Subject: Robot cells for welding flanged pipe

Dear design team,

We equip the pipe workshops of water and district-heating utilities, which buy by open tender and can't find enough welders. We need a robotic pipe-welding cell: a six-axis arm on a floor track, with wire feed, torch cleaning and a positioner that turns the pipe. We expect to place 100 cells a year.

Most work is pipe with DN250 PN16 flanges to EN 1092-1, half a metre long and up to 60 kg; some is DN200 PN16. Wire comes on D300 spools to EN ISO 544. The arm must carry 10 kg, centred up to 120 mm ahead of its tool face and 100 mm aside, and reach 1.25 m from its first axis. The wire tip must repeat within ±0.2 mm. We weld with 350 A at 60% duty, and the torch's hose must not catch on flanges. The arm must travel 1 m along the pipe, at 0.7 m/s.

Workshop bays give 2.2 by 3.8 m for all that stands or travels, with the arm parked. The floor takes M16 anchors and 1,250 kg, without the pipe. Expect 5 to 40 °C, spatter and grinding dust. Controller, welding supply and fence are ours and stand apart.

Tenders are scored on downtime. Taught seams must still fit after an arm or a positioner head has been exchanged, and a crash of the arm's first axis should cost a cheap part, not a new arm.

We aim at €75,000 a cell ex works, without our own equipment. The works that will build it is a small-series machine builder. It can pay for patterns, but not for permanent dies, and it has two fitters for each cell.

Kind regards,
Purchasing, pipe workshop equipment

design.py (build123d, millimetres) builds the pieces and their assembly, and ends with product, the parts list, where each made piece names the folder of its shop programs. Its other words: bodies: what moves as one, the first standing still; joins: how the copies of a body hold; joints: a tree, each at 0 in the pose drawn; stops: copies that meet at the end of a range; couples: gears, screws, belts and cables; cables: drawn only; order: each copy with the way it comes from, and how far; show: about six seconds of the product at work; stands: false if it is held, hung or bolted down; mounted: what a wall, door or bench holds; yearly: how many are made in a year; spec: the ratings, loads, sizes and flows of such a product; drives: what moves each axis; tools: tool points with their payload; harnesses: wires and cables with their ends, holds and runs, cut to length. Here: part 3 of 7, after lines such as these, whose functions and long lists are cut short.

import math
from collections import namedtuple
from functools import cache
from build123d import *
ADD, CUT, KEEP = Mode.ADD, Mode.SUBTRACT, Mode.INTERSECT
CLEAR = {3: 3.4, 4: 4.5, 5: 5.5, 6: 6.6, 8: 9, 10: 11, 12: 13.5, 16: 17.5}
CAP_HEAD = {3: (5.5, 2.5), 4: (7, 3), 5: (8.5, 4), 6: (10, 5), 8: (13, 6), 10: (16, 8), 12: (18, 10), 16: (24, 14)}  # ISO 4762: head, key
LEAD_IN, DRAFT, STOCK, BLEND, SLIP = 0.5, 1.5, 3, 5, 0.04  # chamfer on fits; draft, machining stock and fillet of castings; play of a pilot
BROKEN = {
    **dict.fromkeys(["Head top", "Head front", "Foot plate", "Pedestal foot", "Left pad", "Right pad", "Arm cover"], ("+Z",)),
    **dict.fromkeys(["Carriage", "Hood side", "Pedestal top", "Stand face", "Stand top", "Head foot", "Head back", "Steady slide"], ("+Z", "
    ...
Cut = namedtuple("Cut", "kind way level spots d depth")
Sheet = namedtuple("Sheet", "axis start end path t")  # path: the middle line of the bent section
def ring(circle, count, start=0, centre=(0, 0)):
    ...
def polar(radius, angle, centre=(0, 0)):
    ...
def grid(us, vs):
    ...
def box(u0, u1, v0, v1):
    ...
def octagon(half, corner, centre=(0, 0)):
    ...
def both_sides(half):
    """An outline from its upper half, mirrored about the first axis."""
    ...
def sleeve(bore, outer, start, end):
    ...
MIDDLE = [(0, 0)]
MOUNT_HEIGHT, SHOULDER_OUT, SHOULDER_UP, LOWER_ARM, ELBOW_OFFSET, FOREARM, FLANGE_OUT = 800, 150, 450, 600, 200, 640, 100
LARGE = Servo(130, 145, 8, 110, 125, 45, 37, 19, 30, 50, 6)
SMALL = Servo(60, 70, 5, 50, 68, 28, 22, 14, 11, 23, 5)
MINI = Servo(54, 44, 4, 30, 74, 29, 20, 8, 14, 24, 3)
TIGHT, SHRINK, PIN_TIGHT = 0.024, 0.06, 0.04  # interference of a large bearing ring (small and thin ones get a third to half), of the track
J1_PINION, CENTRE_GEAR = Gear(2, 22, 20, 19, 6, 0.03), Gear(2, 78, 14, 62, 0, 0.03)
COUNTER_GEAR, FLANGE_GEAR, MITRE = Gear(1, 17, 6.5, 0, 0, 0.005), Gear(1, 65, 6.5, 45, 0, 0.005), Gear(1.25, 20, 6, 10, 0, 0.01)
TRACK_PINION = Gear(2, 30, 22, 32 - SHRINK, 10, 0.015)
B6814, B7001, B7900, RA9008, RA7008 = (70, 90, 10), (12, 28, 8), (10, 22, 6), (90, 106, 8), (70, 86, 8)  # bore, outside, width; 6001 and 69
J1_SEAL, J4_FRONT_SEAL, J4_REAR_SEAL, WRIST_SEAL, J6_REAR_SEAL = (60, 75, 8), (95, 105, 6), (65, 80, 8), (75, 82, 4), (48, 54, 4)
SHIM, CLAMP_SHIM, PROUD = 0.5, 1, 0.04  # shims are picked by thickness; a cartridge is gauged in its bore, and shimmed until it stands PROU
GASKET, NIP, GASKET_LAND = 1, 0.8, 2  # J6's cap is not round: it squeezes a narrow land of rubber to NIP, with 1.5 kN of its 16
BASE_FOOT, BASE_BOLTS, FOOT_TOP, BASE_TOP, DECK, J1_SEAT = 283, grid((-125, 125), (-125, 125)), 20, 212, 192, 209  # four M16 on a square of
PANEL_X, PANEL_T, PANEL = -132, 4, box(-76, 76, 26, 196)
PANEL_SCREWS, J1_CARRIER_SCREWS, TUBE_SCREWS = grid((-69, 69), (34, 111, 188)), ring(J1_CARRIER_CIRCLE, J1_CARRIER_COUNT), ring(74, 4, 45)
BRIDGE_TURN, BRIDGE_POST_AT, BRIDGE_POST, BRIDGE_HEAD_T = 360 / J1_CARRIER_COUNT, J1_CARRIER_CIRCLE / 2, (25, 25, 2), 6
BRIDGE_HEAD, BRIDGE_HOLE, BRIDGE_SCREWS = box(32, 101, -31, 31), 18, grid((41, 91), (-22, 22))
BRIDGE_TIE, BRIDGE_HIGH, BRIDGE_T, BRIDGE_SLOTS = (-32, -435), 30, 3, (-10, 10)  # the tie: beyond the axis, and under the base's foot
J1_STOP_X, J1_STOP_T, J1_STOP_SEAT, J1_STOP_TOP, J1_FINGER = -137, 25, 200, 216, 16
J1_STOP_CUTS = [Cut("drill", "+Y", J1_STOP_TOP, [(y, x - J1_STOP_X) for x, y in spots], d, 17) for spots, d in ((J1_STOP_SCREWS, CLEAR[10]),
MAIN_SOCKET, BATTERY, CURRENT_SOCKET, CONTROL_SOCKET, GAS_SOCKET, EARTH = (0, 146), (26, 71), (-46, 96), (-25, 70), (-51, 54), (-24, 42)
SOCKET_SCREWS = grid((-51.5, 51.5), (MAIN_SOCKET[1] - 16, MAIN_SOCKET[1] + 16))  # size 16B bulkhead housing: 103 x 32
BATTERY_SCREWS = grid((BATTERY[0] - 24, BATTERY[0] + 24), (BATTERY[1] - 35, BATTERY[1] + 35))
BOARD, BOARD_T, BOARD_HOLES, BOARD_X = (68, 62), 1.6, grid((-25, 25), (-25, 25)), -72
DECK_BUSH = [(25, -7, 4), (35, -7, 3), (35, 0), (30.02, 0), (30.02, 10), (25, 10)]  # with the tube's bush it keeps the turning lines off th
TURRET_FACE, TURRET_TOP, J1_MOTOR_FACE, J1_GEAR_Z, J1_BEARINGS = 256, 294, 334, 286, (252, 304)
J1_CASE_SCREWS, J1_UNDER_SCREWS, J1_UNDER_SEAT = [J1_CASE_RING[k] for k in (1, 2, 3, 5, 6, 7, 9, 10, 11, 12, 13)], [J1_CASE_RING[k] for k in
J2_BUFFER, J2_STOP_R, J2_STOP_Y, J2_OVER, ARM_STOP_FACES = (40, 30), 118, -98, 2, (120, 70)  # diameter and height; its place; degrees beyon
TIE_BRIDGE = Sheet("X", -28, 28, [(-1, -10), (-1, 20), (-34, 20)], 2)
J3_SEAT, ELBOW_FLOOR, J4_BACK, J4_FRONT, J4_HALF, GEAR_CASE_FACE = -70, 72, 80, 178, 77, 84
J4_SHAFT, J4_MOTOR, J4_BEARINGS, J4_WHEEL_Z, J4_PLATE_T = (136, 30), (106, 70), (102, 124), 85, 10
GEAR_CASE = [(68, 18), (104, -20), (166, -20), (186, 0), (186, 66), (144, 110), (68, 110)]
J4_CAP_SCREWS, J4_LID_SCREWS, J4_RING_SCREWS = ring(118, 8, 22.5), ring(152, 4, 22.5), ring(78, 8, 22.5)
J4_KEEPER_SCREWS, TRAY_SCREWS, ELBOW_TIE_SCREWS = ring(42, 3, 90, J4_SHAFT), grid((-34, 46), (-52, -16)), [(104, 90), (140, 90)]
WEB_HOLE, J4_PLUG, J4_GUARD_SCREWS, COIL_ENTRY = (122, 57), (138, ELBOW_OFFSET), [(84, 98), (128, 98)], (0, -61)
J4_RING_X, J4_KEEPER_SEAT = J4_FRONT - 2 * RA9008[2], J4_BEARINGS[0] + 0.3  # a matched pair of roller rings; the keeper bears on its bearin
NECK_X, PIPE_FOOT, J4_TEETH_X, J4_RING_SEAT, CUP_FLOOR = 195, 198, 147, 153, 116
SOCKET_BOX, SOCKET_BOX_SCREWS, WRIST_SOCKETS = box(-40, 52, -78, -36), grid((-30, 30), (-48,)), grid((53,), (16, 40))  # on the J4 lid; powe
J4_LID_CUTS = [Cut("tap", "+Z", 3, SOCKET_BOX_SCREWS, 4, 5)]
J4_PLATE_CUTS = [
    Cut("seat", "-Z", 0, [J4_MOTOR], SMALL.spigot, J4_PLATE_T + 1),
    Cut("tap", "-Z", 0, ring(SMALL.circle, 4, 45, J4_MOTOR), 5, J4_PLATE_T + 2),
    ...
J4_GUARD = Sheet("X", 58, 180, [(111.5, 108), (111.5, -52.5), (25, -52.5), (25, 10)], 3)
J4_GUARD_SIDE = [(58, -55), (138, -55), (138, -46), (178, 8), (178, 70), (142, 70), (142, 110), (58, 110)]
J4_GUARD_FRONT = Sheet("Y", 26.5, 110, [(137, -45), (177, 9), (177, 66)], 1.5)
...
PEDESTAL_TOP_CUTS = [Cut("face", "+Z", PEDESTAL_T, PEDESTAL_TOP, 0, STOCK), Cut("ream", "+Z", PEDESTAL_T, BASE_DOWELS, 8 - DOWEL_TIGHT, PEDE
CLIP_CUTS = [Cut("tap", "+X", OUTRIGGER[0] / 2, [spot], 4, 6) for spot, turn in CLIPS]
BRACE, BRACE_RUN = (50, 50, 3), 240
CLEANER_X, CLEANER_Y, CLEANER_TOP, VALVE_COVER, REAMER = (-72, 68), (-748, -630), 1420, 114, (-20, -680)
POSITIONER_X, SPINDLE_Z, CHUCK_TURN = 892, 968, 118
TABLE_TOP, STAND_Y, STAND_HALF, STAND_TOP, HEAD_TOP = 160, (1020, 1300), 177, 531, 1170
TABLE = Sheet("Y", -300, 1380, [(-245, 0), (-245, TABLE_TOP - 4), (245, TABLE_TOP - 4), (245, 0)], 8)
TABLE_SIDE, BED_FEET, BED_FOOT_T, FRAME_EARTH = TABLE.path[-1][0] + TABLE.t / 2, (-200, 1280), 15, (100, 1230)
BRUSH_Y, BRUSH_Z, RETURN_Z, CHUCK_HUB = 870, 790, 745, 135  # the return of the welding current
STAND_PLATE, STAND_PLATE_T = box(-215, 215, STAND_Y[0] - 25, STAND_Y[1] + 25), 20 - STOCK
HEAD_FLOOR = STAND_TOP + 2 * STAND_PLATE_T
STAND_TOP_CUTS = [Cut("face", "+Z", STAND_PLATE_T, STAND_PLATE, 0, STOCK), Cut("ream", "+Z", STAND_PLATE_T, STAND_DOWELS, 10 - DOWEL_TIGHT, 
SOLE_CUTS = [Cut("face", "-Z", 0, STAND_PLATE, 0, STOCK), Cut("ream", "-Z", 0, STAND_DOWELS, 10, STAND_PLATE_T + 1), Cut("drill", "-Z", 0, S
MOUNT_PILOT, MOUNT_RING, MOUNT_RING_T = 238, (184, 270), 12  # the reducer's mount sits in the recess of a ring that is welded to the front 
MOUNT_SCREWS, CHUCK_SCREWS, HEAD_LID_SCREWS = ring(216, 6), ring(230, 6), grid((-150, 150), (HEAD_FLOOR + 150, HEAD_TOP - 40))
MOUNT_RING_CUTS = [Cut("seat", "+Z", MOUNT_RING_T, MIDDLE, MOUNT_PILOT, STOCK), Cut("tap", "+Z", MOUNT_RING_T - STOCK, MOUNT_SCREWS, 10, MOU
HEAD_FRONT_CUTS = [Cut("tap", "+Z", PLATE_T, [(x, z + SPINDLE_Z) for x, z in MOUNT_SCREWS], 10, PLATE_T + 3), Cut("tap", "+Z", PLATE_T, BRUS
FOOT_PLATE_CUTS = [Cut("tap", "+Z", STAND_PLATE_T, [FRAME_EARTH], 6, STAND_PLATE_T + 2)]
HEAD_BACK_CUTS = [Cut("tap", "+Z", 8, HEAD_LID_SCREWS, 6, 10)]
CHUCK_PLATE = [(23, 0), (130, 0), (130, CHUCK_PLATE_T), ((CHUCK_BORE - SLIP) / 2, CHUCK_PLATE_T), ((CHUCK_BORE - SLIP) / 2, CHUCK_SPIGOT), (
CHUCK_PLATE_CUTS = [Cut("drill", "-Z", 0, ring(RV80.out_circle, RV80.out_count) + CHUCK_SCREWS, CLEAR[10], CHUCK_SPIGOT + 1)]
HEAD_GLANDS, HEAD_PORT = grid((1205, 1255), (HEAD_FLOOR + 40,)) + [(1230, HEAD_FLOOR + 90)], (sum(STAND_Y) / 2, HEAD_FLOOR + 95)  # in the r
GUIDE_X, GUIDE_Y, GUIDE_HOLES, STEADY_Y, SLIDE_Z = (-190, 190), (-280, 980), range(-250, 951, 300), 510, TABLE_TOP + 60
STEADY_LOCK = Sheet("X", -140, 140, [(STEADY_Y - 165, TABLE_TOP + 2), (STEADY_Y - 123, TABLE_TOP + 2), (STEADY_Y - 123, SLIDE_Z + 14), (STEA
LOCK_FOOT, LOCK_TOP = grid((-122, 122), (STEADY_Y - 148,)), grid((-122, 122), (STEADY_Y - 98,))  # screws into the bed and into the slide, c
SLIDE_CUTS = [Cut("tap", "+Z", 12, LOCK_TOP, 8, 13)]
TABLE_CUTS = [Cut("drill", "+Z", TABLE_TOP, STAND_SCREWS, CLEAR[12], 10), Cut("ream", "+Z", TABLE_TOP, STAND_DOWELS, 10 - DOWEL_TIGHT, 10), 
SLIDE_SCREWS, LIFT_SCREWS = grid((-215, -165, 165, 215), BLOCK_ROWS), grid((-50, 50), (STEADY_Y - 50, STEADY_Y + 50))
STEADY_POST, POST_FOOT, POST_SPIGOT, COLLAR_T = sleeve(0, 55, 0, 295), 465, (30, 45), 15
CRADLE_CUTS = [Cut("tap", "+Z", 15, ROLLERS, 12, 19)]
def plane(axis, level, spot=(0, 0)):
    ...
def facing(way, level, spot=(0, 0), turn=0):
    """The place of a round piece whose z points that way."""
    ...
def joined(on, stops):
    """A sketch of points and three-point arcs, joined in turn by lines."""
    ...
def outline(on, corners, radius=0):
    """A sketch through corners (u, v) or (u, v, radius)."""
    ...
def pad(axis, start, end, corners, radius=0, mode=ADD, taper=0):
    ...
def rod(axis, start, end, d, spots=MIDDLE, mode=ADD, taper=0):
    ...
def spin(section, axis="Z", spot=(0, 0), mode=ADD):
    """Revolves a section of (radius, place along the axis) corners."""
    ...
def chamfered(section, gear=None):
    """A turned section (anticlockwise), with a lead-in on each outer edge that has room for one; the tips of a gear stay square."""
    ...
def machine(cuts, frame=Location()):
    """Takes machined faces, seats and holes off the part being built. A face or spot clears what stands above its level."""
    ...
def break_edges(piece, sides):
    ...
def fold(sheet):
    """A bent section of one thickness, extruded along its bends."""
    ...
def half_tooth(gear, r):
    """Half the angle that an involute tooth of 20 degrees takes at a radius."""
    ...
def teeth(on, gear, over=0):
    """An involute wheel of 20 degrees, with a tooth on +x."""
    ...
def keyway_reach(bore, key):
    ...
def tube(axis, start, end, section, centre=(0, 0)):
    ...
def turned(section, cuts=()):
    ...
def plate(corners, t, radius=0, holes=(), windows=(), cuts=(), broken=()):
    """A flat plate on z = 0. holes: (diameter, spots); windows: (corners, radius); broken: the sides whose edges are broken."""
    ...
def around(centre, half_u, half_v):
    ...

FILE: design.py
def make_tie_bridge():
    with BuildPart() as bridge:
        fold(TIE_BRIDGE)
        rod("Y", 1, -4, CLEAR[6], grid((-18, 18), (0,)), CUT)
        for x in (-18, 18):
            pad("Z", 18, 22, around((x, TIE_BRIDGE.path[-1][0] + 12), 2, 5), 1, CUT)
    return bridge.part


BRIDGE_TUBE = ("Z", BRIDGE_TIE[1] - BRIDGE_HIGH / 2 - 5, DECK - BRIDGE_HEAD_T, BRIDGE_POST, (BRIDGE_POST_AT, 0))

def make_bridge_head():
    return plate(BRIDGE_HEAD, BRIDGE_HEAD_T, 5, [(CLEAR[6], BRIDGE_SCREWS), (BRIDGE_HOLE, [(BRIDGE_POST_AT, 0)]), (2 * DECK_BUSH[1][0] + 1, MIDDLE)])


def make_bridge_post():
    return sawn(BRIDGE_TUBE)


def make_base_bridge():
    x, z = BRIDGE_TIE
    tip, root, low, high = x - 20, BRIDGE_POST_AT - BRIDGE_POST[0] / 2, z - BRIDGE_HIGH / 2, z + BRIDGE_HIGH / 2
    return plate([(tip, low, 6), (root, low), (root, high), (tip, high, 6)], BRIDGE_T, windows=[(around((x + side, z), 2, 5), 1) for side in BRIDGE_SLOTS])


def make_j4_motor_plate(cuts=J4_PLATE_CUTS):
    return plate(GEAR_CASE, J4_PLATE_T, 5, [(SMALL.spigot - 4, [J4_MOTOR])], cuts=cuts)


def make_j4_keeper():
    with BuildPart() as keeper:
        rod("Z", 0, 2, 54, [J4_SHAFT])
        rod("Z", 0, 2, 24, [J4_SHAFT], CUT)
        rod("Z", 0, 2, CLEAR[4], J4_KEEPER_SCREWS, CUT)
    return keeper.part


def make_counter_keeper():
    """Bears on the countershaft's outer ring; a key reaches the sleeve's notch through its gap."""
    with BuildPart() as keeper:
        spin(sleeve(57, 80.6, 0, KEEPER_T))
        pad("Z", 0, KEEPER_T, box(-50, -26, -22, 22), mode=KEEP)
        rod("Z", 0, KEEPER_T, SLEEVE_D - 0.6, [(COUNTER_Y, 0)])
        rod("Z", 0, KEEPER_T, 19.4, [(COUNTER_Y, 0)], CUT)
        pad("Z", 0, KEEPER_T, box(-60, COUNTER_Y, -8, 8), mode=CUT)
        rod("Z", 0, KEEPER_T, CLEAR[3], COUNTER_KEEPER_SCREWS, CUT)
    return keeper.part


def make_j4_ring_shim():
    return revolved(sleeve(RA9008[0] + 0.2, 97, 0, 2 * SHIM))


def make_j5_ring_shim():
    return revolved(sleeve(RA7008[0] + 0.2, 77, 0, SHIM))


def make_large_mesh_shim():
    """Under a hypoid pinion's collar: sets its mounting distance, as the ring shim sets the backlash."""
    return revolved(sleeve(B7001[0] + 0.1, 15.6, 0, SHIM))


def make_small_mesh_shim():
    return revolved(sleeve(B7900[0] + 0.1, 13, 0, SHIM))


def make_cross_spacer(t=CROSS_SPAN):
    """Sets the preload of the cross shaft's bearings; the mitre's end screw clamps the stack."""
    return revolved(sleeve(B7900[0] + 0.1, 14.1, 0, t))


def make_j1_stop(cuts=J1_STOP_CUTS):
    right = [(56, J1_STOP_SEAT, 0), (56, J1_STOP_TOP), (J1_FINGER / 2, J1_STOP_TOP, 4), (J1_FINGER / 2, TURRET_FACE - 2)]
    return plate(right + [(-y, *rest) for y, *rest in reversed(right)], J1_STOP_T, 2, cuts=cuts)


def make_j4_lid(cuts=J4_LID_CUTS):
    return plate(octagon(J4_HALF, 0.55 * J4_HALF), 3, 10, [(57, MIDDLE), (CLEAR[4], J4_LID_SCREWS)], [(around(COIL_ENTRY, 17, 5), 3)], cuts)


def make_j4_guard():
    with BuildPart() as guard:
        fold(J4_GUARD)
        pad("Y", 20, 115, J4_GUARD_SIDE, mode=KEEP)
        rod("Y", 105, 115, CLEAR[5], J4_GUARD_SCREWS, CUT)
    return guard.part


def make_j4_guard_front():
    with BuildPart() as guard:
        fold(J4_GUARD_FRONT)
    return guard.part


def make_feeder_tray(cuts=TRAY_CUTS, broken=BROKEN["Feeder tray"]):
    with BuildPart() as tray:
        fold(TRAY)
        pad("Z", 40, 80, box(-36, 70, -105, -68), mode=CUT)
        pad("Z", 40, 80, box(-14, 70, 0, 45), mode=CUT)
        break_edges(tray, broken)
        rod("Z", ELBOW_FLOOR - 1, ELBOW_FLOOR + 6, CLEAR[8], TRAY_SCREWS + FEEDER_SCREWS, CUT)
        rod("Z", ELBOW_FLOOR - 1, ELBOW_FLOOR + 6, TRAY_HOLE_D, TRAY_HOLES, CUT)
        machine(cuts)
    return tray.part


def make_bay_lid():
    return plate(BAY_LID, BAY_LID_T, 3, [(CLEAR[4], BAY_LID_SCREWS), (CLEAR[3], BAY_SIDE_SCREWS)])


def make_bay_gasket():
    return plate(BAY_LID, BAY_GASKET, 3, [(CLEAR[4], BAY_LID_SCREWS), (CLEAR[3], BAY_SIDE_SCREWS)])


def make_conduit_cover():
    with BuildPart() as cover:
        fold(CONDUIT_COVER)
        tabs = [(x + u, y + v) for x, y in COVER_BOSSES for u, v in ((-11, 12), (-6, -7), (6, -7), (11, 11))]
        pad("Z", -70, 70, [(238, -47), *tabs, (434, -81), (434, -100), (238, -100)], mode=CUT)
        rod("Z", -70, 70, CLEAR[5], COVER_SCREWS, CUT)
    return cover.part


def make_wrist_plate():
    return plate(WRIST_JOINT, WRIST_ROOT - FOREARM_END, 4, [(24, WRIST_SHAFTS[:1]), (19, WRIST_SHAFTS[1:]), (CLEAR[4], WRIST_SCREWS + WRIST_DOWELS)])


def make_j5_cover(cuts=J5_GLAND_CUTS + J5_COVER_CUTS):
    return plate(J5_COVER, J5_COVER_T, 10, cuts=cuts)


def make_j6_gasket():
    with BuildPart() as gasket:
        with BuildSketch():
            Circle(J6_RING_R)
            add(outline(Plane.XY, J6_LOBE, 3))
            offset(amount=-GASKET_LAND, mode=CUT)
        extrude(amount=GASKET)
        rod("Z", 0, GASKET, 6.6, J6_CAP_SCREWS)
        rod("Z", 0, GASKET, CLEAR[3], J6_CAP_SCREWS, CUT)
    return gasket.part


def make_j6_cap(cuts=J6_CAP_CUTS):
    with BuildPart() as cap:
        rod("Z", 0, J6_CAP_T, 2 * J6_RING_R)
        pad("Z", 0, J6_CAP_T, J6_LOBE, 3)
        rod("Z", 0, J6_CAP_T, WRIST_SEAL[1] - 4, mode=CUT)
        machine(cuts)
    return cap.part


# ================================================================ track, pedestal and outrigger
def track_taps(side, level, depth):
    return [Cut("tap", "+Z", level, grid((BED_MIDDLE + side * RAIL_OUT,), RAIL_HOLES), 8, depth)] + [Cut("tap", "+Z", level, grid((RACK_LINE + 13,), RACK_HOLES), 6, depth)] * (side > 0)


def beam_wall(side, out=0):
    """Way and level of a beam's outer face, or of what lies on it."""
    return "+X" if side > 0 else "-X", BED_MIDDLE + side * (BEAM_OUT + BEAM[0] / 2 + out)


def beam_cuts(side):
    return track_taps(side, BED_TOP, BEAM[2] + 3) + [Cut("tap", *beam_wall(side), BEAM_TAPS, 6, 10)] + [Cut("tap", "-X", BEAM_INSIDE, [BED_EARTH], 6, 10)] * (side > 0)


def pad_cuts(side, stock=0):
    return track_taps(side, PAD_T + stock, PAD_T + 4) + [Cut("ream", "+Z", PAD_T + stock, DATUM_PINS, 6, PAD_T + 1)] * (side > 0)


# Lengths of hollow section: axis, start, end, section, centre.
BEAMS = {side: ("Y", *BED_Y, BEAM, (BED_MIDDLE + side * BEAM_OUT, BED_TOP - BEAM[1] / 2)) for side in (-1, 1)}
SLEEPER_TUBE = ("X", BED_MIDDLE - 550, BED_MIDDLE + 550, SLEEPER, (0, SLEEPER[1] / 2))
SLEEPER_CUTS = [Cut("drill", "+Z", SLEEPER[1], grid(ANCHORS, (0,)), 18, SLEEPER[1] + 1)]
COLUMN_TUBE = ("Z", DECK_TOP + PEDESTAL_T, MOUNT_HEIGHT - PEDESTAL_T, COLUMN, (0, 0))
OUTRIGGER_TUBE = ("Y", POST_Y + OUTRIGGER[0] / 2, -COLUMN[1] / 2 - 12, OUTRIGGER, (0, OUTRIGGER_Z))
POST_TUBE = ("Z", OUTRIGGER_Z - OUTRIGGER[1] / 2, SHELF_TOP - 8, OUTRIGGER, (0, POST_Y))
BRACE_HALF = BRACE_RUN / math.sqrt(2)


def sawn(length, cuts=(), broken=()):
    with BuildPart() as piece:
        tube(*length)
        break_edges(piece, broken)
        machine(cuts)
    return piece.part


def make_left_beam():
    return sawn(BEAMS[-1], beam_cuts(-1))


def make_right_beam():
    return sawn(BEAMS[1], beam_cuts(1))


def rail_pad(side, t=PAD_T, cuts=(), broken=()):
    return plate(box(*PAD_X[side], *RAIL_Y), t, cuts=cuts, broken=broken)


def make_left_pad():
    return rail_pad(-1, cuts=pad_cuts(-1), broken=BROKEN["Left pad"])


def make_right_pad():
    return rail_pad(1, cuts=pad_cuts(1), broken=BROKEN["Right pad"])


def make_sleeper():
    return sawn(SLEEPER_TUBE, SLEEPER_CUTS, BROKEN["Sleeper"])


def make_column():
    return sawn(COLUMN_TUBE, COLUMN_CUTS)


def make_outrigger_arm():
    return sawn(OUTRIGGER_TUBE, CLIP_CUTS[2:])


def make_outrigger_post():
    return sawn(POST_TUBE, CLIP_CUTS[:2], BROKEN["Outrigger post"])


def make_outrigger_brace():
    with BuildPart() as brace:
        tube("X", -BRACE_HALF - 30, BRACE_HALF + 30, BRACE)
        pad("Z", -30, 30, [(30 - BRACE_HALF, -30), (BRACE_HALF - 30, -30), (BRACE_HALF + 30, 30), (-BRACE_HALF - 30, 30)], mode=KEEP)
    return brace.part


GUARD_OUT = BEAM_OUT + BEAM[0] / 2 + 1.5
TRACK_GUARD = Sheet("Y", (BED_Y[0] - BED_Y[1]) / 2, (BED_Y[1] - BED_Y[0]) / 2, [(GUARD_OUT, SLEEPER[1]), (GUARD_OUT, 293), (GUARD_OUT - 76, 293)], 3)


def make_track_guard(broken=BROKEN["Track guard"]):
    with BuildPart() as guard:
        fold(TRACK_GUARD)
        rod("X", GUARD_OUT - 2, GUARD_OUT + 2, CLEAR[6], TRACK_GUARD_SCREWS, CUT)
        for y in SLEEPERS:
            pad("X", GUARD_OUT - 2, GUARD_OUT + 2, around((y - SLEEPERS[1] + GUSSET_Y - GUSSET_T / 2, SLEEPER[1]), 14, GUSSET_HIGH + 8), 4, CUT)  # round gusset and weld
        break_edges(guard, broken)
    return guard.part


def gusset(wall, floor, out):
    return plate([(wall + u, floor + v) for u, v in ((0, 0), (out, 0), (out, 12), (15, GUSSET_HIGH), (0, GUSSET_HIGH))], GUSSET_T)


def make_anchor_gusset():
    return gusset(BEAM_OUT + BEAM[0] / 2, SLEEPER[1], 75)


def make_end_stop():
    """Closes the beam, and carries a shock absorber in the way of the carriage."""
    return plate(box(-BEAM[0] / 2, BEAM[0] / 2, SLEEPER[1], ABSORBER_Z + 34), STOP_T, 2 * BEAM[2], [(33.5, [(0, ABSORBER_Z)])])


def make_jack_block(cuts=JACK_CUTS):
    return plate(box(*JACK_X, TRACK_MOTOR[1] - 30, TRACK_MOTOR[1] + 30), 20, 2, cuts=cuts)


def make_carriage(t=CARRIAGE_T, cuts=CARRIAGE_CUTS, broken=BROKEN["Carriage"]):
    return plate(CARRIAGE, t, 8, [(112, [TRACK_MOTOR])], [(around(SUPPLY_WINDOW, *WINDOW_HALF), 40)], cuts, broken)


def make_pinion_guard():
    with BuildPart() as guard:
        fold(PINION_GUARD)
        pad("Z", RAIL_SEAT - 6, RAIL_SEAT + 3, box(TRACK_MOTOR[0] + 2, RACK_LINE, *HOOD_Y), mode=CUT)
        rod("Z", RAIL_SEAT, DECK_TOP, CLEAR[6], PINION_GUARD_SCREWS, CUT)
    return guard.part


def make_supply_tray(broken=BROKEN["Supply tray"]):
    with BuildPart() as tray:
        fold(SUPPLY_TRAY)
        break_edges(tray, broken)
    return tray.part


def make_chain_trough(broken=BROKEN["Chain trough"]):
    with BuildPart() as trough:
        fold(CHAIN_TROUGH)
        break_edges(trough, broken)
        rod("Z", 0, CHAIN_TROUGH.t, 6, TROUGH_STUDS, CUT)
    return trough.part


def make_supply_saddle():
    with BuildPart() as saddle:
        fold(SUPPLY_SADDLE)
        rod("Z", -1, 3, CLEAR[6], grid((-38, 38), (0,)), CUT)
    return saddle.part


def make_pedestal_foot(t=PEDESTAL_T, cuts=PEDESTAL_FOOT_CUTS, broken=BROKEN["Pedestal foot"]):
    return plate(PEDESTAL_FOOT, t, 8, [(60, MIDDLE)], cuts=cuts, broken=broken)


def make_pedestal_top(t=PEDESTAL_T, cuts=PEDESTAL_TOP_CUTS, broken=BROKEN["Pedestal top"]):
    return plate(PEDESTAL_TOP, t, 8, windows=[PEDESTAL_WINDOW], cuts=cuts, broken=broken)


def make_name_plate():
    return plate(NAME_PLATE, 1, 4, [(CLEAR[3], NAME_PLATE_SCREWS)])


def make_outrigger_plate():
    return plate(around((0, OUTRIGGER_Z), 70, 60), 12, 5, [(CLEAR[10], OUTRIGGER_SCREWS), (20, [(0, OUTRIGGER_Z)])])


def make_cleaner_shelf():
    return plate(box(-96, 96, CLEANER_Y[0] - 4, CLEANER_Y[1] - 1), 8, 4, [(CLEAR[8], CLEANER_SCREWS)])


def make_motor_hood():
    with BuildPart() as hood:
        fold(HOOD)
        rod("Z", DECK_TOP - 1, DECK_TOP + 3, CLEAR[6], HOOD_SCREWS, CUT)
        pad("Y", HOOD_Y[0] - 26, HOOD_Y[0] + 2, [(50, DECK_TOP - 1, 0), (120, DECK_TOP - 1, 0), (120, DECK_TOP + 110), (50, DECK_TOP + 110)], 34, CUT)  # lifts off over the leads
    return hood.part


def make_hood_back(broken=BROKEN["Hood back"]):
    with BuildPart() as back:
        fold(HOOD_BACK)
        break_edges(back, broken)
        rod("Z", DECK_TOP - 1, DECK_TOP + 3, CLEAR[6], HOOD_SCREWS, CUT)
    return back.part


def make_hood_side(broken=BROKEN["Hood side"]):
    vents = [(around((sum(HOOD_Y) / 2, z), 45, 3), 2) for z in range(410, 660, 27)]
    return plate(box(HOOD_Y[0] - 1, HOOD_Y[1] + 1, DECK_TOP + 45, HOOD_TOP + 1), HOOD.t, 4, windows=vents, broken=broken)


def make_junction_stand():
    with BuildPart() as stand:
        fold(JUNCTION_STAND)
        rod("Z", DECK_TOP - 1, JUNCTION_TOP + 1, CLEAR[6], JUNCTION_FEET + JUNCTION_SCREWS, CUT)
    return stand.part


# ================================================================ positioner
def make_positioner_bed(cuts=TABLE_CUTS, broken=BROKEN["Positioner bed"]):
    with BuildPart() as bed:
        fold(TABLE)
        break_edges(bed, broken)
        machine(cuts)
    return bed.part


def make_bed_foot():
    return plate(both_sides([(TABLE_SIDE + 70, 50), (TABLE_SIDE, 50, 0)]), BED_FOOT_T, 20, [(18, [(TABLE_SIDE + 40, 0)])])


def make_foot_gusset():
    return gusset(TABLE_SIDE, BED_FOOT_T, 60)


def make_foot_plate(t=STAND_PLATE_T, cuts=SOLE_CUTS + FOOT_PLATE_CUTS, broken=BROKEN["Foot plate"]):
    return plate(STAND_PLATE, t, 8, [(80, [(0, sum(STAND_Y) / 2)])], cuts=cuts, broken=broken)


def make_head_foot(t=STAND_PLATE_T, cuts=SOLE_CUTS, broken=BROKEN["Head foot"]):
    return plate(STAND_PLATE, t, 20, [(80, [(0, sum(STAND_Y) / 2)])], cuts=cuts, broken=broken)


def make_stand_top(t=STAND_PLATE_T, cuts=STAND_TOP_CUTS, broken=BROKEN["Stand top"]):
    return plate(STAND_PLATE, t, 8, [(80, [(0, sum(STAND_Y) / 2)])], cuts=cuts, broken=broken)


def make_stand_face(broken=BROKEN["Stand face"]):
    return plate(box(-STAND_HALF, STAND_HALF, TABLE_TOP + STAND_PLATE_T, STAND_TOP), 8, windows=[(around((0, 340), 102, 102), 20)], broken=broken)


def make_stand_side():
    return plate(box(STAND_Y[0] + 8, STAND_Y[1] - 8, TABLE_TOP + STAND_PLATE_T, STAND_TOP), 8, holes=[(8, grid((1150, 1170), (420,)))])


HEAD_WALL = box(-STAND_HALF, STAND_HALF, HEAD_FLOOR, HEAD_TOP - 8)
HEAD_SIDE = box(STAND_Y[0] + PLATE_T, STAND_Y[1] - 8, HEAD_FLOOR, HEAD_TOP - 8)


def make_head_front(cuts=HEAD_FRONT_CUTS, broken=BROKEN["Head front"]):
    return plate(HEAD_WALL, PLATE_T, holes=[(MOUNT_RING[0], [(0, SPINDLE_Z)]), (24, [(0, RETURN_Z)])], cuts=cuts, broken=broken)


def make_mount_ring(cuts=MOUNT_RING_CUTS):
    with BuildPart() as boss:
        spin(sleeve(*MOUNT_RING, 0, MOUNT_RING_T))
        machine(cuts)
    return boss.part


def make_head_back(cuts=HEAD_BACK_CUTS, broken=BROKEN["Head back"]):
    return plate(HEAD_WALL, 8, windows=[(box(-130, 130, HEAD_FLOOR + 160, HEAD_TOP - 50), 20)], cuts=cuts, broken=broken)


def make_head_side(broken=BROKEN["Head side"]):
    return plate(HEAD_SIDE, 8, holes=[(70, [HEAD_PORT]), (CLEAR[6], around(HEAD_PORT, 40, 40))], broken=broken)


def make_head_gland_side():
    return plate(HEAD_SIDE, 8, holes=[(20.4, HEAD_GLANDS)])


def make_head_top(broken=BROKEN["Head top"]):
    return plate(box(-STAND_HALF, STAND_HALF, *STAND_Y), 8, broken=broken)


def make_head_lid(broken=BROKEN["Head lid"]):
    return plate(box(-162, 162, HEAD_FLOOR + 138, HEAD_TOP - 28), 2, 8, [(CLEAR[6], HEAD_LID_SCREWS)], broken=broken)


def make_chuck_plate():
    return turned(CHUCK_PLATE, CHUCK_PLATE_CUTS)


def make_steady_slide(cuts=SLIDE_CUTS, broken=BROKEN["Steady slide"]):
    return plate(around((0, STEADY_Y), 245, 115), 12, 10, [(CLEAR[8], SLIDE_SCREWS + LIFT_SCREWS)], cuts=cuts, broken=broken)


def make_steady_lock():
    with BuildPart() as lock:
        fold(STEADY_LOCK)
        rod("Z", TABLE_TOP - 1, SLIDE_Z + 17, CLEAR[8], LOCK_FOOT + LOCK_TOP, CUT)
    return lock.part


def make_lift_plate():
    return plate(around((0, STEADY_Y), 100, 100), 12, 20, [(97, [(0, STEADY_Y)]), (CLEAR[8], LIFT_SCREWS)])


def make_cradle(cuts=CRADLE_CUTS):
    top = POST_FOOT + STEADY_POST[-1][1]
    right = [(22, top), (76, 806), (76, 836), (44, 836), (20, 812)]
    return plate(right + [(-x, z) for x, z in reversed(right)], 15, 3, cuts=cuts)


# ================================================================ bought drives; a motor's flange face is z = 0, its shaft points up
def servo_length(s):
    return s.stator + s.brake + s.cap


def servo_section(s):
    return octagon(s.square / 2, 0.31 * s.square)


def servo_sockets(s):
    """Way, level, spot and diameter of the power socket and of the encoder socket."""
    if s is MINI:
        return [("-Z", -servo_length(s) - 3, (x, 0), 13) for x in (-8, 8)]
    power, signal = (26, 16) if s.square > 60 else (15, 12)
    return [("+X", s.square / 2 + 5, (0, -s.stator - s.brake / 2), power), ("+X", 0.33 * s.square + 8, (0, -servo_length(s) + 0.36 * s.cap), signal)]


def socket(way, level, spot, d):
    out = 1 if way[0] == "+" else -1
    rod(way, level - 10 * out, level, d, [spot])

def make_stator(s):
    with BuildPart() as stator:
        pad("Z", -s.stator, 0, servo_section(s), 3)
        if s is not MINI:
            pad("Z", -1.5 * s.screw, 0, octagon(s.square / 2, s.screw))
        rod("Z", 0, 4, s.spigot - SLIP)
        rod("Z", -12 if s is MINI else -1.5 * s.screw, 0, s.screw if s is MINI else CLEAR[s.screw], ring(s.circle, 4, 45), CUT)
        neck, room = s.shaft / 2 + 2.53, 0.27 * s.square + 0.5
        spin([(0, -s.stator), (neck, -s.stator), (neck, 9.9 - s.stator), (room, 9.9 - s.stator), (room, -17.9), (neck, -17.9), (neck, 4), (0, 4)], mode=CUT)
        spin(sleeve(s.spigot + 1.4, s.spigot + 6.8, -1.6, 0), mode=CUT)
    return stator.part


def make_rotor(s):
    neck, drum, disc, tail = s.shaft / 2 + 2.5, 0.27 * s.square, -s.stator - 8, -s.stator - s.brake - 6
    with BuildPart() as rotor:
        spin([(0, tail), (0.7 * drum, tail), (0.7 * drum, tail + 1), (4, tail + 1), (4, disc - 3), (1.3 * drum, disc - 3), (1.3 * drum, disc), (neck, disc), (neck, 10 - s.stator),
              (drum, 10 - s.stator), (drum, -18), (neck, -18), (neck, s.shoulder), (s.shaft / 2, s.shoulder), (s.shaft / 2, s.reach - 0.5), (s.shaft / 2 - 0.5, s.reach), (0, s.reach)])
        pad("Z", s.shoulder + 1, s.reach - 1, box(s.shaft / 2 - 1, keyway_reach(s.shaft, s.key) - 0.3, -s.key / 2, s.key / 2))
        if s.square > 60:
            rod("Z", s.reach - 20, s.reach, 6, mode=CUT)
    return rotor.part


def make_brake(s):
    with BuildPart() as brake:
        pad("Z", -s.stator - s.brake, -s.stator, servo_section(s), 3)
        if s is not MINI:
            socket(*servo_sockets(s)[0])
        spin([(0, -s.stator - s.brake), (5, -s.stator - s.brake), (5, -s.stator - 11.3), (0.37 * s.square, -s.stator - 11.3), (0.37 * s.square, -s.stator), (0, -s.stator)], mode=CUT)
    return brake.part


def make_encoder(s):
    top = -s.stator - s.brake
    with BuildPart() as encoder:
        pad("Z", top, top - 0.28 * s.cap, servo_section(s), 3, taper=8)
        pad("Z", top - 1, top - s.cap, octagon(0.36 * s.square, 0.2 * s.square), 6, taper=6)
        if s.square > 60:  # the cap's screws, in their scallops
            step, spots = top - 0.28 * s.cap, ring(0.78 * s.square, 4, 45)
            rod("Z", step, top - s.cap, 0.12 * s.square, spots, CUT)
            add([facing("-Z", step, spot) * make_screw(s.screw // 2, 3) for spot in spots])
        for outlet in servo_sockets(s)[s is not MINI:]:
            socket(*outlet)
        rod("Z", top - 9, top, 0.42 * s.square, mode=CUT)
    return encoder.part


def make_angled_plug(d):
    with BuildPart() as plug:
        spin([(0, 0), (d / 2 + SLIP, 0), (d / 2 + SLIP, -4), (d / 2 + 1.5, -4), (d / 2 + 1.5, 12, 2), (0, 12)])
        rod("X", 0, J4_PLUG_OUTLET[0], 9, [J4_PLUG_OUTLET[1:]])
    return plug.part


def cycloid_race(c, gap):
    """The line between case and carrier, over the two main bearings."""
    r = c.pilot / 2 - 10 + gap
    return [(r, 0), (r - 5, 5), (r - 5, c.flange - 5), (r, c.flange)]


def make_cycloid_case(c):
    race, pilot, back, front = cycloid_race(c, 0.04), (c.pilot - SLIP) / 2, 8 - c.back, c.front - 4
    with BuildPart() as case:
        spin([(race[0][0], back), (pilot, back), (pilot, 0), (c.outer / 2, 0), (c.outer / 2, c.flange), (pilot, c.flange), (pilot, front), (race[0][0], front)] + race[::-1])
        rod("Z", 0, c.flange, CLEAR[c.screw], ring(c.circle, 16), CUT)
    return case.part


def make_cycloid_carrier(c):
    race, pilot = cycloid_race(c, 0), 23 - SLIP / 2
    with BuildPart() as carrier:
        spin([(c.bore / 2, -c.back), (race[0][0], -c.back)] + race + [(race[0][0], c.front), (pilot, c.front), (pilot, c.front + 4), (c.bore / 2, c.front + 4)])
        rod("Z", c.front - 20, c.front, c.out_screw, ring(c.out_circle, c.out_count), CUT)
    return carrier.part


def make_input_gear(c, s):
    foot, seat, top, hub = s.shoulder - c.motor, s.reach - c.motor, c.front - 9, s.shaft / 2 + 7
    with BuildPart() as gear:
        spin([(s.shaft / 2, foot), (hub, foot), (hub, seat + 8), (8.5, seat + 14), (8.5, top), (3.3, top), (3.3, seat), (s.shaft / 2, seat)])
        pad("Z", foot, seat, box(0, keyway_reach(s.shaft, s.key), -s.key / 2, s.key / 2), mode=CUT)
    return gear.part


def make_j1_case():
    with BuildPart() as case:
        spin([(84.04, BASE_TOP + 2), (111, BASE_TOP + 2), (111, TURRET_FACE), (91 - SLIP / 2, TURRET_FACE), (91 - SLIP / 2, 271), (80.04, 271), (80.04, 256), (75.04, 251), (75.04, 231), (84.04, 222)])
        rod("Z", TURRET_FACE - 20, TURRET_FACE, 8, J1_CASE_SCREWS, CUT)
        rod("Z", J1_UNDER_SEAT, TURRET_FACE, CLEAR[8], J1_UNDER_SCREWS, CUT)
        rod("Z", BASE_TOP, J1_UNDER_SEAT, 14, J1_UNDER_SCREWS, CUT)
    return case.part


def make_j1_carrier():
    with BuildPart() as carrier:
        spin([(45, J1_SEAT), (80 - SLIP / 2, J1_SEAT), (80 - SLIP / 2, BASE_TOP + 2), (84, BASE_TOP + 2), (84, 222), (75, 231), (75, 251), (80, 256), (80, 278), (45 + SLIP / 4, 278), (45 + SLIP / 4, J1_BEARINGS[0]),
              (41.5, J1_BEARINGS[0]), (41.5, 249), (33, 249), (33, 221), (45, 221)])
        rod("Z", J1_SEAT, J1_SEAT + 22, 10, J1_CARRIER_SCREWS, CUT)
    return carrier.part


def make_centre_gear():
    (low, high), seat = J1_BEARINGS, (B6814[0] + TIGHT) / 2
    with BuildPart() as gear:
        extrude(teeth(plane("Z", J1_GEAR_Z), CENTRE_GEAR), CENTRE_GEAR.width, dir=(0, 0, 1))
        spin([(0, low), (seat, low), (seat, low + 10), (38, low + 10), (38, 264), (44, 264), (44, 278), (38, 278), (38, high), (seat, high), (seat, high + 9.5), (0, high + 9.5)])
        rod("Z", low, high + 10, CENTRE_GEAR.bore, mode=CUT)
    return gear.part


def key_place(gear, level):
    return box(keyway_reach(gear.bore, gear.key) - 0.3 - gear.key, keyway_reach(gear.bore, gear.key) - 0.3, -gear.key / 2, gear.key / 2), level + 1, level + gear.width - 1


def make_key(gear):
    section, start, end = key_place(gear, 0)
    with BuildPart() as key:
        pad("Z", start, end, section)
    return key.part


# Hypoid pairs are bought lapped together. A pinion is drawn to its tips and a ring gear to its roots
# The rings' teeth stand 4.2 (J4), 3 (J5) and 2.3 (J6) on those cones: J5's pass 1.3 under the J6 pinion's neck, and the J5 pinion ends 1 outside J6's.
def make_hypoid_pinion(p):
    seat, journal, step = p.wheel.bore / 2, p.journal / 2, p.level + p.wheel.width + 1
    section, start, end = key_place(p.wheel, p.level)
    with BuildPart() as pinion:
        spin([(0, p.level - 7), (4, p.level - 7), (4, p.level + 0.5), (seat, p.level + 0.5)] + [(seat, step), (journal, step + 1)] * (journal > seat)
             + [(journal, p.collar - 10), (journal + TIGHT / 6, p.collar - 9), (journal + TIGHT / 6, p.collar), (1.3 * journal, p.collar), (1.3 * journal, p.collar + 8),
                (p.neck / 2, p.collar + 10), (p.neck / 2, p.head[0] - 1), *zip(p.tips, p.head), (0, p.head[1])])
        pad("Z", start, end, section, mode=CUT)
    return pinion.part


def make_j4_ring_gear():
    bore, back = 32.5 + SLIP / 2, J4_RING_X - 2 * SHIM
    with BuildPart() as gear:
        spin([(bore, J4_RING_SEAT), (46, J4_RING_SEAT), (46, J4_TEETH_X), (62, J4_TEETH_X + 1), (62, 157), (48.5, 157), (48.5, back), (bore, back)])
        rod("Z", J4_RING_SEAT, back, CLEAR[5], J4_RING_SCREWS, CUT)
    return gear.part


def make_j5_ring_gear():
    pilot, back = 31 - SLIP / 2, SHIM - J5_RING_Y
    with BuildPart() as gear:
        spin([(16.5, 64.5), (pilot, 64.5), (pilot, back), (39.5, back), (39.5, 73.7), (30, 74.2), (27.5, 73), (27.5, J5_RING_SEAT), (16.5, J5_RING_SEAT)])
        rod("Z", 64, J5_RING_SEAT, CLEAR[3], J5_RING_SCREWS, CUT)
    return gear.part


def make_j6_ring_gear():
    collar = B7900[2] + SHIM - CROSS_BEARINGS[1]
    with BuildPart() as gear:
        spin([(0, CROSS_END), (5 + TIGHT / 6, CROSS_END), (5 + TIGHT / 6, collar), (6.5, collar), (6.5, 71.5), (26, 71.5), (26, 76.5), (19, 76.9), (18, 75), (0, 75)])
        pad("Z", 50, 57.5, box(4, 6, -5, 5), mode=CUT)
        rod("Z", CROSS_END, CROSS_END + 11, 4, mode=CUT)
    return gear.part


def make_mitre_gear():
    """The teeth are those of the spur wheel that the back cone unrolls to."""
    r, lean, spur = MITRE.module * MITRE.teeth / 2, math.sqrt(0.5), MITRE._replace(teeth=MITRE.teeth * math.sqrt(2))
    radii = [r / lean + k * MITRE.module for k in (-1.6, -0.8, -0.4, 0, 0.5, 1)]
    form = both_sides([polar(radius, half_tooth(spur, radius), (-r / lean, 0)) for radius in radii])
    with BuildPart() as tooth:
        loft([outline(Plane((k * r, 0, k * r), (lean, 0, -lean), (lean, 0, lean)), [(k * u, k * v) for u, v in form]) for k in (MITRE_TOE, 1)])
    root = (r - 1.25 * MITRE.module * lean, MITRE_FACE / MITRE_TOE)
    with BuildPart() as gear:
        spin([(MITRE.bore / 2, MITRE_FACE), (MITRE_TOE * root[0], MITRE_FACE), root, (10, 15), (6.75, 15), (6.75, MITRE_BACK), (MITRE.bore / 2, MITRE_BACK)])
        pad("Z", MITRE_FACE, MITRE_BACK, box(4, 5.5, -3.5, 3.5))
        with PolarLocations(0, MITRE.teeth):
            add(tooth.part)
    return gear.part


def revolved(section):
    with BuildPart() as piece:
        spin(section)
    return piece.part


def make_sealing_cap(d, high):
    r = d / 2 + 0.1  # the rubber jacket is oversize
    return revolved([(0, 0), (r, 0), (r, high), (r - 1.5, high), (r - 1.5, 1.5), (0, 1.5)])


def make_bearing_ring(size, outer, rollers=False, groove=False):
    """The rolling elements are drawn as part of the outer ring."""
    d, D, w = size
    race = d / 2 + (0.25 if rollers else 0.16) * (D - d) + (0.05 if rollers or groove else 0.3) * outer
    vee = [(race, w / 4), (race - 1.5, w / 2), (race, 3 * w / 4)] * (rollers or groove)
    return revolved([((D if outer else d) / 2, w), ((D if outer else d) / 2, 0), (race, 0)] + vee + [(race, w)])


def make_seal(size):
    r, R, w = size[0] / 2, size[1] / 2 + 0.1, size[2]  # the rubber jacket is oversize, to DIN 3760
    return revolved([(r + 0.6, 0), (R, 0), (R, w), (R - 1, w), (R - 1, 1.2), (r + 1.5, 1.2), (r + 0.9, w - 0.5), (r, w - 0.5), (r, w - 1.5)])


def make_o_ring(bore):
    with BuildPart() as o_ring:
        Torus(bore / 2 + 1, 1)
    return o_ring.part


def make_screw(d, length, head=None):
    """A socket cap screw, or a plug with the given head (diameter, height, key)."""
    across, high, key = head or (CAP_HEAD[d][0], d, CAP_HEAD[d][1])
    with BuildPart() as screw:
        spin([(0, -length), (0.4 * d, -length), (d / 2, 0.1 * d - length), (d / 2, 0), (across / 2, 0), (across / 2, 0.9 * high), (across / 2 - 0.1 * high, high), (0, high)])
        pad("Z", high - 0.55 * d, high, ring(key / math.cos(math.pi / 6), 6), mode=CUT)
    return screw.part


def make_set_screw(d, length):
    with BuildPart() as screw:
        spin(chamfered(sleeve(0, d, -length, 0)))
        pad("Z", -d / 2, 0, ring(0.58 * d, 6), mode=CUT)
    return screw.part


def make_dowel(d, length):
    return revolved(chamfered(sleeve(0, d, 0, length)))


def make_nut(d, flats, high):
    return plate(ring(flats / math.cos(math.pi / 6), 6), high, holes=[(d, MIDDLE)])


def make_j2_buffer():
    d, high = J2_BUFFER
    return revolved([(0, -20), (4, -20), (4, 0), (d / 2, 0), (d / 2, high, 3), (0, high)])


def make_eye_bolt():
    with BuildPart() as eye:
        spin([(0, -17), (5, -17), (5, 0), (12.5, 0), (12.5, 5), (6, 11), (0, 11)])
        with Locations((0, 0, 25)):
            Torus(17.5, 5, rotation=(90, 0, 0))
    return eye.part


def make_gearbox_case():
    with BuildPart() as case:
        rod("Z", 0, 14, GEARBOX_FOOT)
        pad("Z", GEARBOX_HIGH - 26, GEARBOX_HIGH, octagon(LARGE.square / 2, 12))
        spin([(0, -10), (55, -10), (55, 0), (60, 0), (60, GEARBOX_HIGH), (0, GEARBOX_HIGH)])
        spin([(0, -10), (20.03, -10), (20.03, 29.9), (46, 29.9), (46, 80.1), (19.03, 80.1), (19.03, GEARBOX_HIGH - 5), (55, GEARBOX_HIGH - 5), (55, GEARBOX_HIGH), (0, GEARBOX_HIGH)], mode=CUT)
        rod("Z", 0, 14, CLEAR[10], ring(165, 4), CUT)
        rod("Z", GEARBOX_HIGH - 18, GEARBOX_HIGH, 8, ring(LARGE.circle, 4, 45), CUT)
    return case.part


def make_gearbox_input():
    seat = GEARBOX_HIGH - LARGE.reach
    with BuildPart() as hub:
        spin([(0, 50), (8, 50), (8, seat - 8), (19, seat - 8), (19, seat + 20), (LARGE.shaft / 2, seat + 20), (LARGE.shaft / 2, seat), (0, seat)])
        pad("Z", seat, seat + 20, box(0, keyway_reach(LARGE.shaft, LARGE.key), -LARGE.key / 2, LARGE.key / 2), mode=CUT)
    return hub.part


def make_gearbox_output():
    tip = RAIL_SEAT + 2 - DECK_TOP
    section, start, end = key_place(TRACK_PINION, tip)
    with BuildPart() as shaft:
        spin([(0, tip), (16, tip), (16, tip + TRACK_PINION.width), (20, tip + TRACK_PINION.width), (20, 30), (45, 30), (45, 80), (9, 80), (9, 49.9), (0, 49.9)])
        pad("Z", start, end, section)
    return shaft.part


def rail_section(gap):
    right = [(14 + gap, 0), (14 + gap, 9), (10 + gap, 13), (10 + gap, 16), (14 + gap, 20), (14 + gap, 26 + 10 * gap)]
    return right + [(-x, z) for x, z in reversed(right)]


def make_rail():
    with BuildPart() as rail:
        pad("Y", *RAIL_Y, rail_section(0))
        rod("Z", 0, 26, CLEAR[8], grid((0,), RAIL_HOLES), CUT)
        rod("Z", 16, 26, 14, grid((0,), RAIL_HOLES), CUT)
    return rail.part


def make_rail_block():
    with BuildPart() as block:
        pad("Y", -BLOCK_LONG / 2, BLOCK_LONG / 2, box(-30, 30, 6, BLOCK_HIGH), 1)
        pad("Y", -BLOCK_LONG / 2, BLOCK_LONG / 2, rail_section(0.04), mode=CUT)
        rod("Z", BLOCK_HIGH - 12, BLOCK_HIGH, 8, grid((-20, 20), (-20, 20)), CUT)
    return block.part


def make_rack():
    m = TRACK_PINION.module
    gaps = [y for k in range(-210, 30) if RACK_Y[0] + 3 < (y := TRACK_MOTOR[1] + k * math.pi * m) < RACK_Y[1] - 3]
    half = lambda x: math.pi / 4 * m + TRACK_PINION.backlash / 2 - x * math.tan(math.radians(20))
    flanks = [(RACK_LINE + x, y + side * half(x)) for y in gaps for x, side in ((-m, -1), (1.25 * m, -1), (1.25 * m, 1), (-m, 1))]
    ends = [(RACK_LINE - m, RACK_Y[1]), (RACK_LINE + 22, RACK_Y[1]), (RACK_LINE + 22, RACK_Y[0]), (RACK_LINE - m, RACK_Y[0])]
    return plate(flanks + ends, 24, holes=[(CLEAR[6], grid((RACK_LINE + 13,), RACK_HOLES))])


ABSORBER_NOSE = ABSORBER_OUT - 18 - ABSORBER_STROKE


def make_absorber_body():
    return revolved([(0, -35), (16.5, -35), (16.5, ABSORBER_NOSE), (5.03, ABSORBER_NOSE), (5.03, ABSORBER_NOSE - 20), (10.03, ABSORBER_NOSE - 20), (10.03, -20), (0, -20)])


def make_absorber_plunger():
    return revolved([(0, ABSORBER_NOSE - 30), (10, ABSORBER_NOSE - 30), (10, ABSORBER_NOSE - 20), (5, ABSORBER_NOSE - 20), (5, ABSORBER_OUT - 18), (12, ABSORBER_OUT - 18), (12, ABSORBER_OUT, 2), (0, ABSORBER_OUT)])


def chain_band(half):
    """The side view of the chain, that far to each side of its middle line."""
    top, bottom = CHAIN_Z
    bends = [[(CHAIN_BEND, top + h), (CHAIN_BEND - CHAIN_R - h, top - CHAIN_R), (CHAIN_BEND, bottom - h)] for h in (half, -half)]
    return joined(plane("X", SUPPLY_X), [[(CHAIN_ENDS[0], top + half)], bends[0], [(CHAIN_ENDS[1], bottom - half)], [(CHAIN_ENDS[1], bottom + half)], bends[1][::-1], [(CHAIN_ENDS[0], top - half)]])


# The links roll over at the bend, which goes half as far as the carriage and stays between the sleepers. The chain is drawn in one piece, as it lies at zero, and goes with the carriage
def make_energy_chain():
    (wide, high), top = CHAIN, CHAIN_Z[0]
    pins = [((y, top), 90) for y in range(CHAIN_BEND + 30, CHAIN_ENDS[0] - 30, CHAIN_PITCH)] + [(polar(CHAIN_R, a, (CHAIN_BEND, top - CHAIN_R)), a) for a in range(108, 270, 36)] + [((CHAIN_BEND + 30, CHAIN_Z[1]), 270)]
    with BuildPart() as seam:
        Box(high + 4, 3, wide + 4)
        Box(high - 3, 3, wide - 3, mode=CUT)
    with BuildPart() as chain:
        extrude(chain_band(high / 2), wide / 2, both=True)
        pad("Z", top + high / 2 - 3, top + high / 2, around((SUPPLY_X, CHAIN_ENDS[0] - 20), 106, 20), 4)
        extrude(chain_band(high / 2 - 3), wide / 2 - 10, both=True, mode=CUT)
        add([facing("+X", SUPPLY_X, spot, turn) * seam.part for spot, turn in pins], mode=CUT)
        for side in (-1, 1):
            rod("X", SUPPLY_X + side * (wide / 2 - 3), SUPPLY_X + side * (wide / 2 + 1), 18, [spot for spot, turn in pins])
        rod("Z", top, top + high, CLEAR[6], CHAIN_SCREWS[0], CUT)
    return chain.part


def make_chain_foot():
    """One of the two angles of the chain's fixed end."""
    with BuildPart() as foot:
        fold(Sheet("Y", -20, 20, [(10, 1.5), (-13, 1.5), (-13, 42)], 3))
        rod("Z", 0, 3, CLEAR[6], mode=CUT)
    return foot.part


def make_window_trim():
    window = lambda out: (around(SUPPLY_WINDOW, WINDOW_HALF[0] + out, WINDOW_HALF[1] + out), 40 + out)
    with BuildPart() as trim:
        pad("Z", -2, CARRIAGE_T + 2, *window(0.1))
        pad("Z", CARRIAGE_T, CARRIAGE_T + 2, *window(6))
        pad("Z", -2, CARRIAGE_T + 2, *window(-3), CUT)
    return trim.part


# ================================================================ bought electrics on the arm
PANEL_OUT = PANEL_X - PANEL_T
CELLS = grid((BATTERY[0] - 13.5, BATTERY[0] + 13.5), (BATTERY[1] - 13.5, BATTERY[1] + 13.5))
BOARD_SCREWS = [(BATTERY[0] + u, BATTERY[1] + v) for u, v in BOARD_HOLES]
BATTERY_LID_SCREWS = grid((BATTERY[0] - 33, BATTERY[0] + 33), (BATTERY[1],))


def make_main_socket():
    with BuildPart() as housing:
        pad("X", PANEL_OUT - 4, PANEL_OUT, around(MAIN_SOCKET, 57, 22), 4)
        pad("X", PANEL_OUT - 27, PANEL_OUT, around(MAIN_SOCKET, 46.5, 21), 4)
        pad("X", PANEL_OUT, PANEL_X + 6, around(MAIN_SOCKET, 41, 17), 2)
        rod("Z", MAIN_SOCKET[1] - 28, MAIN_SOCKET[1] + 28, 7, grid((PANEL_OUT - 14,), (-28, 28)))
        for side, z in grid((-1, 1), (-26.5, 24.5)):  # the cheeks of its two locking levers
            pad("Z", MAIN_SOCKET[1] + z, MAIN_SOCKET[1] + z + 2, [(PANEL_OUT - x, side * y) for x, y in ((8, 22), (8, 36), (32, 46), (44, 46), (44, 22))], 3)
        rod("X", PANEL_OUT - 4, PANEL_OUT, CLEAR[4], SOCKET_SCREWS, CUT)
    return housing.part


def make_main_plug():
    with BuildPart() as hood:
        pad("X", PANEL_OUT - 27, PANEL_OUT - 92, around(MAIN_SOCKET, 46.5, 24), 8, taper=2)
        pad("X", PANEL_OUT - 108, PANEL_OUT - 90, ring(42, 6, 0, MAIN_SOCKET))
    return hood.part


def make_battery_box():
    with BuildPart() as case:
        pad("X", PANEL_OUT - 7, PANEL_OUT, octagon(37, 2, BATTERY))
        pad("X", PANEL_OUT - 4, PANEL_OUT, around(BATTERY, 29, 40), 3)
        pad("X", PANEL_OUT, BOARD_X - 5, around(BATTERY, 29, 29), 2)
        rod("X", BOARD_X - 6, BOARD_X, 7, BOARD_SCREWS)
        rod("X", PANEL_OUT - 7, PANEL_OUT + 43, 26.4, CELLS, CUT)
        rod("X", PANEL_OUT - 7, PANEL_OUT, CLEAR[4], BATTERY_SCREWS, CUT)
        rod("X", PANEL_OUT - 7, PANEL_OUT - 4, 8, BATTERY_SCREWS, CUT)
        rod("X", PANEL_OUT - 7, PANEL_OUT, 3, BATTERY_LID_SCREWS, CUT)
        rod("X", BOARD_X - 8, BOARD_X, 3, BOARD_SCREWS, CUT)
    return case.part


def make_battery_lid():
    with BuildPart() as lid:
        pad("Z", 0, 3, around(BATTERY, 37, 30), 6)
        pad("Z", -2, 0, [(BATTERY[0] + u, BATTERY[1] + v) for u, v in both_sides([(28, 27), (-28, 27), (-28, 16), (-16, 0)])], 3)
        rod("Z", 0, 3, CLEAR[3], BATTERY_LID_SCREWS, CUT)
    return lid.part


def make_bulkhead(d, bore=0):
    """A bulkhead socket whose collar bears on the panel at z = 0."""
    return revolved([(bore / 2, -24), (d / 2, -24), (d / 2, -6), (d / 2 + 3, -6), (d / 2 + 3, 0), (d / 2, 0), (d / 2, 14), (bore / 2, 14)])


def make_bulkhead_nut(d):
    return plate(ring(d + 9, 6), 4, holes=[(d, MIDDLE)])


def make_socket_box():
    """The flat cables of the wrist are potted into it, behind two sealed sockets."""
    lid, bottom = J4_BACK - 3, SOCKET_BOX[0][1]
    with BuildPart() as case:
        pad("X", lid - 38, lid, SOCKET_BOX, 4)
        for d, spot in zip((17, 12), WRIST_SOCKETS):
            rod("Z", bottom - 6, bottom, d, [spot])
        rod("X", lid - 38, lid, CLEAR[4], SOCKET_BOX_SCREWS, CUT)
        rod("X", lid - 38, lid - 17, 8, SOCKET_BOX_SCREWS, CUT)
        rod("X", lid - 5, lid, 9, J4_LID_SCREWS[3:], CUT)
    return case.part


def make_bay_seal():
    """Closes the way into the motor bay: a slit grips each flat cable, and the block is laid in face sealant."""
    wall = lambda x: -29 - (x - 204) * 39 / 62
    x0, x1 = BAY_SEAL_X
    with BuildPart() as block:
        pad("Z", -20 - BAY_SEAL_TIGHT, 20 + BAY_SEAL_TIGHT, [(x0, wall(x0) - BAY_SEAL_TIGHT), (x1, wall(x1) - BAY_SEAL_TIGHT), (x1, BAY_FACE), (x0, BAY_FACE)])
        for side, wide, thick in FLATS.values():
            pad("Z", side - wide / 2, side + wide / 2, [(x, y - way * thick / 2) for way in (1, -1) for x, y in FLAT_RUN[::way]], mode=CUT)
    return block.part


# ================================================================ bought welding set
def feeder_section(inset):
    return [(FEEDER_Y[0] + inset, FEEDER_Z[0] + inset), (FEEDER_Y[1] - inset, FEEDER_Z[0] + inset), (FEEDER_Y[1] - inset, FEEDER_Z[1] + 14 - inset),
            (FEEDER_Y[0] + 20 + inset, FEEDER_Z[1] + 14 - inset), (FEEDER_Y[0] + inset, FEEDER_Z[1] - inset)]


FEEDER_DOOR = box(-22, FEEDER_Y[1] + 1, 22, FEEDER_Z[1] + 15)


def make_feeder_case():
    x0, x1 = FEEDER_X
    with BuildPart() as case:
        pad("X", x0, x1, feeder_section(0), 4)
        pad("X", x0 + 2, x1 - 2, feeder_section(2), 2, CUT)
        pad("X", x0, x1, FEEDER_DOOR, mode=CUT)
        pad("Z", FEEDER_PLINTH, FEEDER_Z[0], box(x0, x1, -99, 40), 3)
        pad("Z", FEEDER_PLINTH + 12, FEEDER_Z[0], box(x0 + 2, x1 - 2, -97, 38), mode=CUT)
        pad("Z", FEEDER_PLINTH, FEEDER_PLINTH + 13, box(-60, -10, -80, 20), mode=CUT)
        with BuildSketch(plane("Y", FEEDER_Y[0] + 3)):
            with Locations(*grid((-203, -121, -39), (-52, -31, 55, 76))):
                SlotOverall(64, 7)
        extrude(amount=4, mode=CUT)
        rod("Y", -101.5, -98, 8, grid((-226, -92, -20), (-100,)) + grid((-255, -160, -75), (-116,)))
        rod("Y", FEEDER_Y[0] - 2, FEEDER_Y[0] + 1, 7, grid((-230, -36), (-74,)))
        rod("X", x0 - 2, x0 + 1, 7, grid((-98,), (10, 84)))
        rod("X", x0, x1, 24, mode=CUT)
        rod("X", x0 - 12, x0, 24, [FEEDER_CURRENT, FEEDER_CONTROL])
        rod("X", x0 - 12, x0, 13, [FEEDER_CURRENT], CUT)
        rod("Z", FEEDER_PLINTH, FEEDER_PLINTH + 12, 8, FEEDER_SCREWS, CUT)
        pad("X", x0 + 2, x1 - 2, box(FEEDER_Y[1] - 12, FEEDER_Y[1] - 2, 14, 36))
        rod("Y", FEEDER_Y[1] - 12, FEEDER_Y[1], 4, DOOR_SCREWS, CUT)
        rod("X", x0, x0 + 10, 18, [FEEDER_GAS])
        rod("X", x0, x0 + 10, 10, [FEEDER_GAS], CUT)
    return case.part


def make_feeder_door():
    with BuildPart() as door:
        pad("X", *FEEDER_X, feeder_section(0), 4)
        pad("X", FEEDER_X[0] + 2, FEEDER_X[1] - 2, feeder_section(2), 2, CUT)
        pad("X", *FEEDER_X, FEEDER_DOOR, mode=KEEP)
        rod("Y", FEEDER_Y[1] - 2, FEEDER_Y[1], CLEAR[4], DOOR_SCREWS, CUT)
    return door.part


def make_wire_drive():
    """Plate, two pairs of rolls, pressure knobs, gear motor and wire guides."""
    with BuildPart() as drive:
        pad("Y", -20, -8, box(-190, -40, FEEDER_Z[0] + 2, 50), 4)
        rod("Y", -8, 7, 36, grid((-142, -88), (-19, 19)))
        rod("Z", 40, 84, 14, grid((-170, -60), (-12,)))
        rod("Y", -70, -20, 76, [(-115, -30)])
        rod("X", -250, -130, 60, [(-62, 0)])
        spin([(1, FEEDER_X[0] - 22), (8, FEEDER_X[0] - 22), (8, FEEDER_X[0] - 6), (15, FEEDER_X[0] - 6), (15, FEEDER_X[0]), (12, FEEDER_X[0]), (12, FEEDER_X[0] + 4), (4, FEEDER_X[0] + 4), (4, -50), (12, -50), (12, FEEDER_X[1]),
              (23, FEEDER_X[1]), (23, 54), (1, 54)], "X")
    return drive.part


def make_gas_valve():
    with BuildPart() as valve:
        spin([(0, FEEDER_X[0] - 30), (5, FEEDER_X[0] - 30), (5, FEEDER_X[0] - 20), (9, FEEDER_X[0] - 20), (9, FEEDER_X[0]), (5, FEEDER_X[0]), (5, FEEDER_X[0] + 8), (0, FEEDER_X[0] + 8)], "X", FEEDER_GAS)
        pad("X", FEEDER_X[0] - 12, FEEDER_X[0], ring(24, 6, 0, FEEDER_GAS))
    return valve.part
